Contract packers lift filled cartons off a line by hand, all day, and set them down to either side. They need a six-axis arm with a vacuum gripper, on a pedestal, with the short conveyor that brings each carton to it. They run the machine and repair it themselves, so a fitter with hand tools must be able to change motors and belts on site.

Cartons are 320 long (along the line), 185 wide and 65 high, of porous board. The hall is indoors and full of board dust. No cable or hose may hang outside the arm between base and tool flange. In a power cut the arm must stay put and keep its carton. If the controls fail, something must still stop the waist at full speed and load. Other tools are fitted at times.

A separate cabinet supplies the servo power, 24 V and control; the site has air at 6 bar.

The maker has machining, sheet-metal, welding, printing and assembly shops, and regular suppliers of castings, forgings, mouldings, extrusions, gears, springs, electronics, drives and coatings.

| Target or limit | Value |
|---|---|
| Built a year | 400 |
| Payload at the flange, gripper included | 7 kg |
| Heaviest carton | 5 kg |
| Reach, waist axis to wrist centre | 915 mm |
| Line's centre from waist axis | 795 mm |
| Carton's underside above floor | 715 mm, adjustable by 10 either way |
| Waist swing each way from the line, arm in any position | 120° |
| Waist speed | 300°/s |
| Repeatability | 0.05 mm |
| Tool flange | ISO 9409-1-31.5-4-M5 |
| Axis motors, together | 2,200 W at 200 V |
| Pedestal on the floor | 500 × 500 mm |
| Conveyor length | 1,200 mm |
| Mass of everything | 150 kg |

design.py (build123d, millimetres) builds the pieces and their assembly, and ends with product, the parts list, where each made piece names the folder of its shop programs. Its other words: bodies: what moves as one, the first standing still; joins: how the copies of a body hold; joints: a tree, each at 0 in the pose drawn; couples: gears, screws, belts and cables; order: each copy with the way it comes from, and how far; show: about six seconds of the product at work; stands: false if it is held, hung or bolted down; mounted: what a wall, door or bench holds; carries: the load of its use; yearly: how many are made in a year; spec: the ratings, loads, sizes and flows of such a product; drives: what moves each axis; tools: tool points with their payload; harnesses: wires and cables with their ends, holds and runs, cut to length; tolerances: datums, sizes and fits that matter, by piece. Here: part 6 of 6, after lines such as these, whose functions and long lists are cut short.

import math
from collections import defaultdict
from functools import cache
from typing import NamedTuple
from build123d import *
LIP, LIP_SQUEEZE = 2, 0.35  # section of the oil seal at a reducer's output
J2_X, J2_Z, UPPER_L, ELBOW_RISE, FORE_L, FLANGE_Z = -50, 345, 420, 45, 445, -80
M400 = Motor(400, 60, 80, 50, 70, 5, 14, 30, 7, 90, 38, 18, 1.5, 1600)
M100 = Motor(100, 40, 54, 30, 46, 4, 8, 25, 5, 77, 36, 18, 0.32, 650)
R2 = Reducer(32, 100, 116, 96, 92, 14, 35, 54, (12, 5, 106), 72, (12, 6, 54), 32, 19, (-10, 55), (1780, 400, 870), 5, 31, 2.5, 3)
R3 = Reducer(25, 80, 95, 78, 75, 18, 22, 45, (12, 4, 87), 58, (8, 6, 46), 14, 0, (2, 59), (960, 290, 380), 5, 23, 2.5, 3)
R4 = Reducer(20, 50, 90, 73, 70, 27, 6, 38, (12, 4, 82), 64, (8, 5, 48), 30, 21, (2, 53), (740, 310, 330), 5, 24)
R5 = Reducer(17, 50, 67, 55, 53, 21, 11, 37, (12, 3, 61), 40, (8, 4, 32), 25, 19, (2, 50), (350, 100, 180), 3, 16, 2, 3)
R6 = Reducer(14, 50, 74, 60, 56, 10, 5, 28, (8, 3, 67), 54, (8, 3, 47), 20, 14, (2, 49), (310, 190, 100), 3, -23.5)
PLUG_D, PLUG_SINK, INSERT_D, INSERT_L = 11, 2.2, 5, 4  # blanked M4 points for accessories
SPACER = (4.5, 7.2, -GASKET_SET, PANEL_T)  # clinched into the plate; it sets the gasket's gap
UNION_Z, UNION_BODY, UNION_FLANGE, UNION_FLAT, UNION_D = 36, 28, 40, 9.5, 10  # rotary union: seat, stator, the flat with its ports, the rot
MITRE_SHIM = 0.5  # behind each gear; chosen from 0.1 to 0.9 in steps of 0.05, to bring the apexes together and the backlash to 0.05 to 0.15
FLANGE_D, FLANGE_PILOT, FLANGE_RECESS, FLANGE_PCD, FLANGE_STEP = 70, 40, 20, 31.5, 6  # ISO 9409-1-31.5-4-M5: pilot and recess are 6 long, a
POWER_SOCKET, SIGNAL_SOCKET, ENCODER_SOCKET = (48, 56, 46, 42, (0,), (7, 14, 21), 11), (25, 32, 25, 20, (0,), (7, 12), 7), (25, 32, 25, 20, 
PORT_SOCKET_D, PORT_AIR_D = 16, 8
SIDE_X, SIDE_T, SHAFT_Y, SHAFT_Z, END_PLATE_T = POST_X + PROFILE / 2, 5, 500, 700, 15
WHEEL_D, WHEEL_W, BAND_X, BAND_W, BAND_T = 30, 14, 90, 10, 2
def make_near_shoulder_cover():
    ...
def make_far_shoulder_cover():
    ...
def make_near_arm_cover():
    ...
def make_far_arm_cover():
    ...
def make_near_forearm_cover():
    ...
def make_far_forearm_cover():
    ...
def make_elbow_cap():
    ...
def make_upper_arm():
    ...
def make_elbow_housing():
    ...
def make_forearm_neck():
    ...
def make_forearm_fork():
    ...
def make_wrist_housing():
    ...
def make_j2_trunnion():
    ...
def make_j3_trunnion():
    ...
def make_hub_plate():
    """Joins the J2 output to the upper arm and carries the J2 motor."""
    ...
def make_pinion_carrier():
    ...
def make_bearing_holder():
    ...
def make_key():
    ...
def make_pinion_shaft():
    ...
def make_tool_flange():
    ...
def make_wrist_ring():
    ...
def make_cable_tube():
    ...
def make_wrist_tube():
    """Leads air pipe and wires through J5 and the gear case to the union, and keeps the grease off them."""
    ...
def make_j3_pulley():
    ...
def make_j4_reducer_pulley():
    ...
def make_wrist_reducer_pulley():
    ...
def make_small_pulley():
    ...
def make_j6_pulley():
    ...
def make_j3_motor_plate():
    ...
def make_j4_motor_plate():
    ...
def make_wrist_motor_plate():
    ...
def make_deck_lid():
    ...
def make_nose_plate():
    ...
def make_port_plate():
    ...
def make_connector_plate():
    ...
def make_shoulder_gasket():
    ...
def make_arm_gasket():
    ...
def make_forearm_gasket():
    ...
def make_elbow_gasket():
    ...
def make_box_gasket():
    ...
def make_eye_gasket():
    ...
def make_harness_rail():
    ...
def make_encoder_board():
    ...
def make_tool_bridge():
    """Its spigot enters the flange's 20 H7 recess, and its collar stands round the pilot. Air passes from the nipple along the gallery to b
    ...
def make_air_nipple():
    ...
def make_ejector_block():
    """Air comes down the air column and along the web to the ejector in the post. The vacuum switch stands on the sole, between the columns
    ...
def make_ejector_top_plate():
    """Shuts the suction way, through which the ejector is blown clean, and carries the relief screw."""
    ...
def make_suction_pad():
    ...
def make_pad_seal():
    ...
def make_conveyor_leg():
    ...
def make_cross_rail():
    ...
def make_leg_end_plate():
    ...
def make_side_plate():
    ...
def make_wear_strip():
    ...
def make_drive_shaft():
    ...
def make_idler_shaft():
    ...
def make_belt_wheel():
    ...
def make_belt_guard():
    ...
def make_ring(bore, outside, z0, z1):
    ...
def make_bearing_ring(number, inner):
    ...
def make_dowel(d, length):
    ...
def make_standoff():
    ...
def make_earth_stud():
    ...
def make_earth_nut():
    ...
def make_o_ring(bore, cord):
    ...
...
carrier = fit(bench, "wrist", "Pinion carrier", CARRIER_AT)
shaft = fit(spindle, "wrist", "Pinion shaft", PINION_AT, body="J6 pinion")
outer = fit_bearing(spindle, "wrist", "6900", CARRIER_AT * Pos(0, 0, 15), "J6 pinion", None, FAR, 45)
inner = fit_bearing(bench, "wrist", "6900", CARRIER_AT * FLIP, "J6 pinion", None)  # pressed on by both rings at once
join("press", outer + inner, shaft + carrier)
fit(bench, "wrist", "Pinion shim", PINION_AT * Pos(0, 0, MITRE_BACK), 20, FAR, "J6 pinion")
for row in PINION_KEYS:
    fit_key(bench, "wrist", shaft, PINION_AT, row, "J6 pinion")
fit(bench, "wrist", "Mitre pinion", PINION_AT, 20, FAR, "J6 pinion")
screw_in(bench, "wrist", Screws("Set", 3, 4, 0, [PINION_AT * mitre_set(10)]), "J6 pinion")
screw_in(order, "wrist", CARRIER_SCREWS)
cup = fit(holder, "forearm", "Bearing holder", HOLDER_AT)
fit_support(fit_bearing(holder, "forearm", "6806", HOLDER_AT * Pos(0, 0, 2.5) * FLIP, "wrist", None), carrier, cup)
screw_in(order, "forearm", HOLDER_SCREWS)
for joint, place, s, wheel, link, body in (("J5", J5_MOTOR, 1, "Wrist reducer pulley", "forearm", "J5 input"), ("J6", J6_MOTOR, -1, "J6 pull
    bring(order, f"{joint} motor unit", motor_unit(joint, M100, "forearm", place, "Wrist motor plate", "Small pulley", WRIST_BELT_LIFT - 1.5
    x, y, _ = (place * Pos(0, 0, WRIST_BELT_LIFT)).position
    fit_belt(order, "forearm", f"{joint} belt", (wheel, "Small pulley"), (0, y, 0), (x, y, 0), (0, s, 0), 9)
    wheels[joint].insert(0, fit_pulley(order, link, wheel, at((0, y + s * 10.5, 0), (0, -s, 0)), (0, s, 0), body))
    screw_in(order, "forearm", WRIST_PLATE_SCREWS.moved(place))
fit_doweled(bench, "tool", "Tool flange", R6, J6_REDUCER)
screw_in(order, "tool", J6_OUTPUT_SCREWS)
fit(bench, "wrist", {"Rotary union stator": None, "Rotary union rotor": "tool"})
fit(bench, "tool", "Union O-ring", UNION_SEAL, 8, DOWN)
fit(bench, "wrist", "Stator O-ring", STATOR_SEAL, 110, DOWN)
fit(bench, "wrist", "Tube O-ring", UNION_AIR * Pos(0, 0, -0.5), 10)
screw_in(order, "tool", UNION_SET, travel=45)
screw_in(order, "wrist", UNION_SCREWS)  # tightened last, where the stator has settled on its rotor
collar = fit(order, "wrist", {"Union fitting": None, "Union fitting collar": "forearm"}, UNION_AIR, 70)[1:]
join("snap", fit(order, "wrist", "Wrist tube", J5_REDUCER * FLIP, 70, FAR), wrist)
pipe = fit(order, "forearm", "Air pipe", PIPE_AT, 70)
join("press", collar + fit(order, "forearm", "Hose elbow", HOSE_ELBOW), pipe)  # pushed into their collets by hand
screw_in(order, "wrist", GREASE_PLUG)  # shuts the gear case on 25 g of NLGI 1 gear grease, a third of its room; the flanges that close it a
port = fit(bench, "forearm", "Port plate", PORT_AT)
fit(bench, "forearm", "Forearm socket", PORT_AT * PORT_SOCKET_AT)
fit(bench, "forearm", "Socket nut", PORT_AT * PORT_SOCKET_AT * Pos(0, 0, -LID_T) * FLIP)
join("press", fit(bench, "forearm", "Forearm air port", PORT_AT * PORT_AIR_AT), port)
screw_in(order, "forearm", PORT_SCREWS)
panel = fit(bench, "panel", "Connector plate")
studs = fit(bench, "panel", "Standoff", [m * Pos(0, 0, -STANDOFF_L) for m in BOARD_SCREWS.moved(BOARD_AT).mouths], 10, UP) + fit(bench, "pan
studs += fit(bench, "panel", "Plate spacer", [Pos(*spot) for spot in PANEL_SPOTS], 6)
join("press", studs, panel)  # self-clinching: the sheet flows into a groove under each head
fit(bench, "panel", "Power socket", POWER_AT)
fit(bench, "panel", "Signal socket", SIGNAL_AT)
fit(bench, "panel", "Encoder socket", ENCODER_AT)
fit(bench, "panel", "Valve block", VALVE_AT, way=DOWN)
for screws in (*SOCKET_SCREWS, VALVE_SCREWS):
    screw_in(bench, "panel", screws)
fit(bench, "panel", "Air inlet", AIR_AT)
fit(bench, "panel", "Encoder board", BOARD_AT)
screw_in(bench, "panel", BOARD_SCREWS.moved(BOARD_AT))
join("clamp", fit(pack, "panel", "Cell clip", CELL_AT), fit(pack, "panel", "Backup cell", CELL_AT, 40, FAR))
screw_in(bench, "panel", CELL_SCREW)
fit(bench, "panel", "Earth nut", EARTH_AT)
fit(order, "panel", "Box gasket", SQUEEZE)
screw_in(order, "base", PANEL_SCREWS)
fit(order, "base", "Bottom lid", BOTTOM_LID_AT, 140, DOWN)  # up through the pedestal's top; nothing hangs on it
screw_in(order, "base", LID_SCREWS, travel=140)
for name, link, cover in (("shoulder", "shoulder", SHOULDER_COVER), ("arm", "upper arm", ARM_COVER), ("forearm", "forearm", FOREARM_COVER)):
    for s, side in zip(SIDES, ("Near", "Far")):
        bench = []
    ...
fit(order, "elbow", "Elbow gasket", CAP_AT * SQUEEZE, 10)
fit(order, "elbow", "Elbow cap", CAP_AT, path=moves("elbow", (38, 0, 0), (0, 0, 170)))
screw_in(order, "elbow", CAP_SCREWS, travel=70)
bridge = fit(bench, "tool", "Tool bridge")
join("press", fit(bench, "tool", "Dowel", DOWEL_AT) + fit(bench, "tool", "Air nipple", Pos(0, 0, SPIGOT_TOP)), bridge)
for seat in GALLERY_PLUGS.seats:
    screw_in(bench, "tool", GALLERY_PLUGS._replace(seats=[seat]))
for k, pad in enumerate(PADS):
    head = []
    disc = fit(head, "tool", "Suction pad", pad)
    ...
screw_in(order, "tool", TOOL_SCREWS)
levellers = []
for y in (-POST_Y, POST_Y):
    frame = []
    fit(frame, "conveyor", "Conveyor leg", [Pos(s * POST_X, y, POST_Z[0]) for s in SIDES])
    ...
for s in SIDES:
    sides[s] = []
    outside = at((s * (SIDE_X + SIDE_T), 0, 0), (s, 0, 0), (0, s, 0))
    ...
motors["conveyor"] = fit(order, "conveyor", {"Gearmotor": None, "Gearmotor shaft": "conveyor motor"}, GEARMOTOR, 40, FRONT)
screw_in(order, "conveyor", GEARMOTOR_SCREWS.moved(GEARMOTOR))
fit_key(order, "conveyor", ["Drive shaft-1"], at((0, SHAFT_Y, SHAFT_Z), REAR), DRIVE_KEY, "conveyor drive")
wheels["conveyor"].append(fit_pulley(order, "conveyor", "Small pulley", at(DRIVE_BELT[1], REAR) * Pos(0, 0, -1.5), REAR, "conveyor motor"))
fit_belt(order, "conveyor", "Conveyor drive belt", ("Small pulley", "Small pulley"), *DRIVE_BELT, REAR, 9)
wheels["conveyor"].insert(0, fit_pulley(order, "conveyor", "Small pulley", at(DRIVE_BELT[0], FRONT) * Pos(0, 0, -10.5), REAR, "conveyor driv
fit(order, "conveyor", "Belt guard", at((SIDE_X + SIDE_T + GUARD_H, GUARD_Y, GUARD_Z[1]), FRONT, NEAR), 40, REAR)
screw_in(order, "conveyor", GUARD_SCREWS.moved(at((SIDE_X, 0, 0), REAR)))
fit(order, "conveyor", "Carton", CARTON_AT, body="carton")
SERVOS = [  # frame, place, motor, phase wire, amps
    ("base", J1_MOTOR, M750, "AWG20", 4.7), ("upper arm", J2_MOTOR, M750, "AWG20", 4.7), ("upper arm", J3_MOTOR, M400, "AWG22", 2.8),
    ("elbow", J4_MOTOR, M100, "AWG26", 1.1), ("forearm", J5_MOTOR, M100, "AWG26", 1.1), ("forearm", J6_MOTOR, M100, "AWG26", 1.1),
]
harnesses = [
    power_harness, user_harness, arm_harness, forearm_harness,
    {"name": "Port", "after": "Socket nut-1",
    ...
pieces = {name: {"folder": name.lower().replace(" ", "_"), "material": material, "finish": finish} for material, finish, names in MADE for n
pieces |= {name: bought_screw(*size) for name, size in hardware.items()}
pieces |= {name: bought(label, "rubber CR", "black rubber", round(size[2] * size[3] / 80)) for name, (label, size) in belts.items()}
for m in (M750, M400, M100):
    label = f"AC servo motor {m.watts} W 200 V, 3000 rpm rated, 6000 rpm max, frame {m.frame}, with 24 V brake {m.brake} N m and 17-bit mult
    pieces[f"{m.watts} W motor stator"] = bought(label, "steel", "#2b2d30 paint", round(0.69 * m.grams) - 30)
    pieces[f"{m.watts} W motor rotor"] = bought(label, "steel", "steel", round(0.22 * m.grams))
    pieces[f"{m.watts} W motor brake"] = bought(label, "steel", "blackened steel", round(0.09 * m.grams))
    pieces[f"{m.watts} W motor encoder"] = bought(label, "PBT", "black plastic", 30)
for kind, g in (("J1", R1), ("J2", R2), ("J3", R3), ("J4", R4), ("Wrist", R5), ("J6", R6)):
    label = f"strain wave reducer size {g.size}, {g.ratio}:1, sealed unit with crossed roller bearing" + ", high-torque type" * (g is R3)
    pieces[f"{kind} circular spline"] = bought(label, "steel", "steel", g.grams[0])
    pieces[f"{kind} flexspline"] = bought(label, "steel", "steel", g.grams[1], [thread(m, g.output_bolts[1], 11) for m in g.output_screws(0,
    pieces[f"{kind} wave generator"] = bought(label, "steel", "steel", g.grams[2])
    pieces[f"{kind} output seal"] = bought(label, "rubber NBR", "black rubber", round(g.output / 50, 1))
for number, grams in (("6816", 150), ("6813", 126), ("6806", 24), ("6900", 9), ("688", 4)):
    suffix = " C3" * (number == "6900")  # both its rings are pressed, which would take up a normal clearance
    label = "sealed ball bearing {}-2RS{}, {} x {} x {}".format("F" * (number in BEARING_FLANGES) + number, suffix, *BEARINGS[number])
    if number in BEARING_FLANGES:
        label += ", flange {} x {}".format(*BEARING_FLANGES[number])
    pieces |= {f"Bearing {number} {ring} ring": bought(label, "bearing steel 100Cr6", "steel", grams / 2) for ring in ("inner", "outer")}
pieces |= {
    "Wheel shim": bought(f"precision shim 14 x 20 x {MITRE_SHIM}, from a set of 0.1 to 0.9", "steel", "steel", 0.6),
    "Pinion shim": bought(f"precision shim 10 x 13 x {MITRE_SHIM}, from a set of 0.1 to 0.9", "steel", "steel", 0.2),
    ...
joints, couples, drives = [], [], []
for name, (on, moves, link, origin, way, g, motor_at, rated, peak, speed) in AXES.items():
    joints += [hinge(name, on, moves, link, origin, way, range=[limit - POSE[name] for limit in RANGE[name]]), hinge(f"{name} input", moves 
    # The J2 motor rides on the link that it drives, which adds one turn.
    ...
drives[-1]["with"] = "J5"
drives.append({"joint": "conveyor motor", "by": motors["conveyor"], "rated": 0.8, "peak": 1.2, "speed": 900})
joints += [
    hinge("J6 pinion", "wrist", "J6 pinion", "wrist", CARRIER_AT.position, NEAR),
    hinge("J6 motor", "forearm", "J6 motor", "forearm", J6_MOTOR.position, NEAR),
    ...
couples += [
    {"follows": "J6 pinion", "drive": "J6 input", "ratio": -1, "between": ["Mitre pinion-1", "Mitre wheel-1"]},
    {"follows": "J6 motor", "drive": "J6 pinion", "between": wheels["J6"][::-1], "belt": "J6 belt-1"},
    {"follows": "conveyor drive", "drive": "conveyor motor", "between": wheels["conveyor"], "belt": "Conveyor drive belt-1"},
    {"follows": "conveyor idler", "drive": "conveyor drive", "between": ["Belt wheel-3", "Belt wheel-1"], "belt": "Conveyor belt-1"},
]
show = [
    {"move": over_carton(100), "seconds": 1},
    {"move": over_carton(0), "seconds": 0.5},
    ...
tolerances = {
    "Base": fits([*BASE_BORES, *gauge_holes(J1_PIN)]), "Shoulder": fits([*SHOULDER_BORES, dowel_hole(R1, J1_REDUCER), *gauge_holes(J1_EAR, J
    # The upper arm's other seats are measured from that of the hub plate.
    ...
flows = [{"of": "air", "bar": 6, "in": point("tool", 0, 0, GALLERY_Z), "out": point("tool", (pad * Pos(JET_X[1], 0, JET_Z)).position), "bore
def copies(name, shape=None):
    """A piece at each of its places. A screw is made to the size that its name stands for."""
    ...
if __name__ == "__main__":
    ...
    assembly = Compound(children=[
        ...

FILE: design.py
        *copies("Upper arm", make_upper_arm()),  # Upper arm
        *copies("Hub plate", make_hub_plate()),  # Hub plate
        *copies("J2 circular spline", make_reducer_housing(R2)),  # J2 circular spline
        *copies("J2 flexspline", make_flexspline(R2)),  # J2 flexspline
        *copies("J2 wave generator", make_wave_generator(R2)),  # J2 wave generator
        *copies("J2 output seal", make_output_seal(R2)),  # J2 output seal
        *copies("Bearing 6816 inner ring", make_bearing_ring("6816", True)),  # Bearing 6816 inner ring
        *copies("Bearing 6816 outer ring", make_bearing_ring("6816", False)),  # Bearing 6816 outer ring
        *copies("J2 trunnion", make_j2_trunnion()),  # J2 trunnion
        *copies("Elbow housing", make_elbow_housing()),  # Elbow housing
        *copies("Bearing 6813 inner ring", make_bearing_ring("6813", True)),  # Bearing 6813 inner ring
        *copies("Bearing 6813 outer ring", make_bearing_ring("6813", False)),  # Bearing 6813 outer ring
        *copies("J3 circular spline", make_reducer_housing(R3)),  # J3 circular spline
        *copies("J3 flexspline", make_flexspline(R3)),  # J3 flexspline
        *copies("J3 wave generator", make_wave_generator(R3)),  # J3 wave generator
        *copies("J3 output seal", make_output_seal(R3)),  # J3 output seal
        *copies("J3 trunnion", make_j3_trunnion()),  # J3 trunnion
        *copies("J3 pulley", make_j3_pulley()),  # J3 pulley
        *copies("J3 motor plate", make_j3_motor_plate()),  # J3 motor plate
        *copies("400 W motor stator", make_stator(M400)),  # 400 W motor stator
        *copies("400 W motor rotor", make_rotor(M400)),  # 400 W motor rotor
        *copies("400 W motor brake", make_brake(M400)),  # 400 W motor brake
        *copies("400 W motor encoder", make_encoder(M400)),  # 400 W motor encoder
        *copies("J3 belt", make_belt(*belts["J3 belt"][1])),  # J3 belt
        *copies("Harness rail", make_harness_rail()),  # Harness rail
        *copies("J4 circular spline", make_reducer_housing(R4)),  # J4 circular spline
        *copies("J4 flexspline", make_flexspline(R4)),  # J4 flexspline
        *copies("J4 wave generator", make_wave_generator(R4)),  # J4 wave generator
        *copies("J4 output seal", make_output_seal(R4)),  # J4 output seal
        *copies("J4 reducer pulley", make_j4_reducer_pulley()),  # J4 reducer pulley
        *copies("Wrist circular spline", make_reducer_housing(R5)),  # Wrist circular spline
        *copies("Wrist flexspline", make_flexspline(R5)),  # Wrist flexspline
        *copies("Wrist wave generator", make_wave_generator(R5)),  # Wrist wave generator
        *copies("Wrist output seal", make_output_seal(R5)),  # Wrist output seal
        *copies("Wrist reducer pulley", make_wrist_reducer_pulley()),  # Wrist reducer pulley
        *copies("J4 motor plate", make_j4_motor_plate()),  # J4 motor plate
        *copies("100 W motor stator", make_stator(M100)),  # 100 W motor stator
        *copies("100 W motor rotor", make_rotor(M100)),  # 100 W motor rotor
        *copies("100 W motor brake", make_brake(M100)),  # 100 W motor brake
        *copies("100 W motor encoder", make_encoder(M100)),  # 100 W motor encoder
        *copies("Small pulley", make_small_pulley()),  # Small pulley
        *copies("J4 belt", make_belt(*belts["J4 belt"][1])),  # J4 belt
        *copies("Forearm neck", make_forearm_neck()),  # Forearm neck
        *copies("Cable tube", make_cable_tube()),  # Cable tube
        *copies("Forearm fork", make_forearm_fork()),  # Forearm fork
        *copies("Nose plate", make_nose_plate()),  # Nose plate
        *copies("Wrist housing", make_wrist_housing()),  # Wrist housing
        *copies("J6 circular spline", make_reducer_housing(R6)),  # J6 circular spline
        *copies("J6 flexspline", make_flexspline(R6)),  # J6 flexspline
        *copies("J6 wave generator", make_wave_generator(R6)),  # J6 wave generator
        *copies("J6 output seal", make_output_seal(R6)),  # J6 output seal
        *copies("Mitre wheel", make_mitre_gear(R6.shaft, 27, R6.bore, 0)),  # Mitre wheel
        *copies("Wheel shim", make_ring(R6.bore + 0.2, R6.shaft - 0.1, 0, MITRE_SHIM)),  # Wheel shim
        *copies("Wrist ring", make_wrist_ring()),  # Wrist ring
        *copies("Pinion carrier", make_pinion_carrier()),  # Pinion carrier
        *copies("Bearing 6900 inner ring", make_bearing_ring("6900", True)),  # Bearing 6900 inner ring
        *copies("Bearing 6900 outer ring", make_bearing_ring("6900", False)),  # Bearing 6900 outer ring
        *copies("Pinion shaft", make_pinion_shaft()),  # Pinion shaft
        *copies("Mitre pinion", make_mitre_gear(10, 20, 10, 0.5)),  # Mitre pinion
        *copies("Pinion shim", make_ring(10.1, 13, 0, MITRE_SHIM)),  # Pinion shim
        *copies("Bearing holder", make_bearing_holder()),  # Bearing holder
        *copies("Bearing 6806 inner ring", make_bearing_ring("6806", True)),  # Bearing 6806 inner ring
        *copies("Bearing 6806 outer ring", make_bearing_ring("6806", False)),  # Bearing 6806 outer ring
        *copies("J6 pulley", make_j6_pulley()),  # J6 pulley
        *copies("Wrist motor plate", make_wrist_motor_plate()),  # Wrist motor plate
        *copies("J5 belt", make_belt(*belts["J5 belt"][1])),  # J5 belt
        *copies("J6 belt", make_belt(*belts["J6 belt"][1])),  # J6 belt
        *copies("Tool flange", make_tool_flange()),  # Tool flange
        *copies("Rotary union stator", make_union_stator()),  # Rotary union stator
        *copies("Rotary union rotor", make_union_rotor()),  # Rotary union rotor
        *copies("Union O-ring", make_o_ring(4, 1)),  # Union O-ring
        *copies("Stator O-ring", make_o_ring(25.5, 1.5)),  # Stator O-ring
        *copies("Tube O-ring", make_o_ring(15, 1.5)),  # Tube O-ring
        *copies("Stem seal", make_ring(UNION_D - 2 * LIP_SQUEEZE, R6.bore + 0.1, -3, 0)),  # Stem seal
        *copies("Union fitting", make_union_fitting()),  # Union fitting
        *copies("Union fitting collar", make_union_fitting_collar()),  # Union fitting collar
        *copies("Air pipe", make_air_pipe()),  # Air pipe
        *copies("Hose elbow", make_hose_elbow()),  # Hose elbow
        *copies("Wrist tube", make_wrist_tube()),  # Wrist tube
        *copies("Key", make_key()),  # Key
        *copies("Port plate", make_port_plate()),  # Port plate
        *copies("Forearm socket", make_port_socket()),  # Forearm socket
        *copies("Socket nut", make_nut(PORT_SOCKET_D, 19, 3)),  # Socket nut
        *copies("Forearm air port", make_air_port()),  # Forearm air port
        *copies("Connector plate", make_connector_plate()),  # Connector plate
        *copies("Standoff", make_standoff()),  # Standoff
        *copies("Earth stud", make_earth_stud()),  # Earth stud
        *copies("Power socket", make_socket(POWER_SOCKET)),  # Power socket
        *copies("Signal socket", make_socket(SIGNAL_SOCKET)),  # Signal socket
        *copies("Encoder socket", make_socket(ENCODER_SOCKET)),  # Encoder socket
        *copies("Valve block", make_valve_block()),  # Valve block
        *copies("Air inlet", make_air_inlet()),  # Air inlet
        *copies("Encoder board", make_encoder_board()),  # Encoder board
        *copies("Cell clip", make_cell_clip()),  # Cell clip
        *copies("Backup cell", make_cell()),  # Backup cell
        *copies("Earth nut", make_earth_nut()),  # Earth nut
        *copies("Box gasket", make_box_gasket()),  # Box gasket
        *copies("Plate spacer", make_ring(*SPACER)),  # Plate spacer
        *copies("Deck lid", make_deck_lid()),  # Deck lid
        *copies("Near shoulder cover", make_near_shoulder_cover()),  # Near shoulder cover
        *copies("Threaded insert", make_ring(4, INSERT_D, -INSERT_L, 0)),  # Threaded insert
        *copies("Shoulder gasket", make_shoulder_gasket()),  # Shoulder gasket
        *copies("Far shoulder cover", make_far_shoulder_cover()),  # Far shoulder cover
        *copies("Near arm cover", make_near_arm_cover()),  # Near arm cover
        *copies("Arm gasket", make_arm_gasket()),  # Arm gasket
        *copies("Far arm cover", make_far_arm_cover()),  # Far arm cover
        *copies("Near forearm cover", make_near_forearm_cover()),  # Near forearm cover
        *copies("Forearm gasket", make_forearm_gasket()),  # Forearm gasket
        *copies("Eye gasket", make_eye_gasket()),  # Eye gasket
        *copies("Far forearm cover", make_far_forearm_cover()),  # Far forearm cover
        *copies("Elbow gasket", make_elbow_gasket()),  # Elbow gasket
        *copies("Elbow cap", make_elbow_cap()),  # Elbow cap
        *copies("Tool bridge", make_tool_bridge()),  # Tool bridge
        *copies("Dowel", make_dowel(5, 10)),  # Dowel
        *copies("Small dowel", make_dowel(3, 8)),  # Small dowel
        *copies("Air nipple", make_air_nipple()),  # Air nipple
        *copies("Suction pad", make_suction_pad()),  # Suction pad
        *copies("Pad seal", make_pad_seal()),  # Pad seal
        *copies("Vacuum switch", make_vacuum_switch()),  # Vacuum switch
        *copies("Pad O-ring", make_o_ring(7, 1.5)),  # Pad O-ring
        *copies("Ejector block", make_ejector_block()),  # Ejector block
        *copies("Ejector top plate", make_ejector_top_plate()),  # Ejector top plate
        *copies("Pillar", make_pillar()),  # Pillar
        *copies("Ejector", make_ejector()),  # Ejector
        *copies("Silencer", make_silencer()),  # Silencer
        *copies("Relief screw", make_relief_screw()),  # Relief screw
        *copies("Inlet O-ring", make_o_ring(4, 1.5)),  # Inlet O-ring
        *copies("Conveyor leg", make_conveyor_leg()),  # Conveyor leg
        *copies("Slot nut", make_slot_nut()),  # Slot nut
        *copies("Cross rail", make_cross_rail()),  # Cross rail
        *copies("Angle bracket", make_angle_bracket()),  # Angle bracket
        *copies("Leg end plate", make_leg_end_plate()),  # Leg end plate
        *copies("Levelling foot", make_levelling_foot()),  # Levelling foot
        *copies("Lock nut", make_nut(10, 16, 8.4)),  # Lock nut
        *copies("Side plate", make_side_plate()),  # Side plate
        *copies("Bearing 688 inner ring", make_bearing_ring("688", True)),  # Bearing 688 inner ring
        *copies("Bearing 688 outer ring", make_bearing_ring("688", False)),  # Bearing 688 outer ring
        *copies("Wear strip", make_wear_strip()),  # Wear strip
        *copies("Drive shaft", make_drive_shaft()),  # Drive shaft
        *copies("Belt wheel", make_belt_wheel()),  # Belt wheel

        *copies("Idler shaft", make_idler_shaft()),  # Idler shaft
        *copies("Conveyor belt", make_belt(WHEEL_D / 2, WHEEL_D / 2, 2 * SHAFT_Y, BAND_W, BAND_T)),  # Conveyor belt
        *copies("Gearmotor", make_gearmotor()),  # Gearmotor
        *copies("Gearmotor shaft", make_gearmotor_shaft()),  # Gearmotor shaft
        *copies("Conveyor drive belt", make_belt(*belts["Conveyor drive belt"][1])),  # Conveyor drive belt
        *copies("Belt guard", make_belt_guard()),  # Belt guard
        *copies("Carton sensor", make_carton_sensor()),  # Carton sensor
        *copies("Carton", make_carton()),  # Carton
        *copies("Button screw M3x4"),  # Button screw M3x4
        *copies("Button screw M3x5"),  # Button screw M3x5
        *copies("Button screw M3x6"),  # Button screw M3x6
        *copies("Button screw M3x8"),  # Button screw M3x8
        *copies("Button screw M3x8 with thread lock"),  # Button screw M3x8 with thread lock
        *copies("Button screw M3x16"),  # Button screw M3x16
        *copies("Button screw M4x4"),  # Button screw M4x4
        *copies("Button screw M4x6"),  # Button screw M4x6
        *copies("Button screw M4x6 with toothed washer"),  # Button screw M4x6 with toothed washer
        *copies("Button screw M4x8"),  # Button screw M4x8
        *copies("Button screw M4x8 with toothed washer"),  # Button screw M4x8 with toothed washer
        *copies("Button screw M4x10"),  # Button screw M4x10
        *copies("Button screw M5x25"),  # Button screw M5x25
        *copies("Cap screw M3x8 with thread lock"),  # Cap screw M3x8 with thread lock
        *copies("Cap screw M3x10 with nylon patch"),  # Cap screw M3x10 with nylon patch
        *copies("Cap screw M3x10 with thread lock"),  # Cap screw M3x10 with thread lock
        *copies("Cap screw M3x16 with thread lock"),  # Cap screw M3x16 with thread lock
        *copies("Cap screw M4x10 with thread lock"),  # Cap screw M4x10 with thread lock
        *copies("Cap screw M4x12 with thread lock"),  # Cap screw M4x12 with thread lock
        *copies("Cap screw M4x12 with washer and thread lock"),  # Cap screw M4x12 with washer and thread lock
        *copies("Cap screw M4x14 with thread lock"),  # Cap screw M4x14 with thread lock
        *copies("Cap screw M4x16 with nylon patch"),  # Cap screw M4x16 with nylon patch
        *copies("Cap screw M4x16 with sealing washer and thread lock"),  # Cap screw M4x16 with sealing washer and thread lock
        *copies("Cap screw M4x30 with thread lock"),  # Cap screw M4x30 with thread lock
        *copies("Cap screw M5x12 with thread lock"),  # Cap screw M5x12 with thread lock
        *copies("Cap screw M5x14 with thread lock"),  # Cap screw M5x14 with thread lock
        *copies("Cap screw M5x14 with washer and thread lock"),  # Cap screw M5x14 with washer and thread lock
        *copies("Cap screw M5x16 with thread lock"),  # Cap screw M5x16 with thread lock
        *copies("Cap screw M5x16 with washer and thread lock"),  # Cap screw M5x16 with washer and thread lock
        *copies("Cap screw M5x20 with thread lock"),  # Cap screw M5x20 with thread lock
        *copies("Cap screw M5x45 with thread lock"),  # Cap screw M5x45 with thread lock
        *copies("Cap screw M6x12 with thread lock"),  # Cap screw M6x12 with thread lock
        *copies("Cap screw M6x16 with thread lock"),  # Cap screw M6x16 with thread lock
        *copies("Cap screw M8x30 with washer and thread lock"),  # Cap screw M8x30 with washer and thread lock
        *copies("Cap screw M10x30 with thread lock"),  # Cap screw M10x30 with thread lock
        *copies("Set screw M3x4 with thread lock"),  # Set screw M3x4 with thread lock
        *copies("Set screw M3x5 with thread lock"),  # Set screw M3x5 with thread lock
        *copies("Set screw M3x8 with thread lock"),  # Set screw M3x8 with thread lock
        *copies("Set screw M4x5 with thread lock"),  # Set screw M4x5 with thread lock
        *copies("Set screw M4x8 with thread lock"),  # Set screw M4x8 with thread lock
        *copies("Set screw M6x6 with thread lock"),  # Set screw M6x6 with thread lock
    ])

product = {
    "name": "Six-axis industrial robot arm with vacuum gripper, on a pedestal beside a conveyor",
    "yearly": 400,
    "pieces": pieces,
    "bodies": bodies,
    "joins": joins,
    "joints": joints,
    "couples": couples,
    "drives": drives,
    "tools": [{"on": "Tool flange-1", "at": point("tool", 0, 0, FLANGE_Z), "payload_kg": 7}],
    "harnesses": harnesses,
    "tolerances": tolerances,
    "order": order,
    "show": show,
    "carries": [{"on": ["Suction pad-1", "Suction pad-2"], "newtons": 60}],  # the payload less the tool
    "stands": False,
    "mounted": feet + levellers,  # on floor anchors, which the site supplies
    "spec": {"grams": 133000, "volts": 200, "watts": sum(row[2].watts for row in SERVOS), "mates": [["Tool flange-1", f"PCD {FLANGE_PCD}"]], "flows": flows},
}
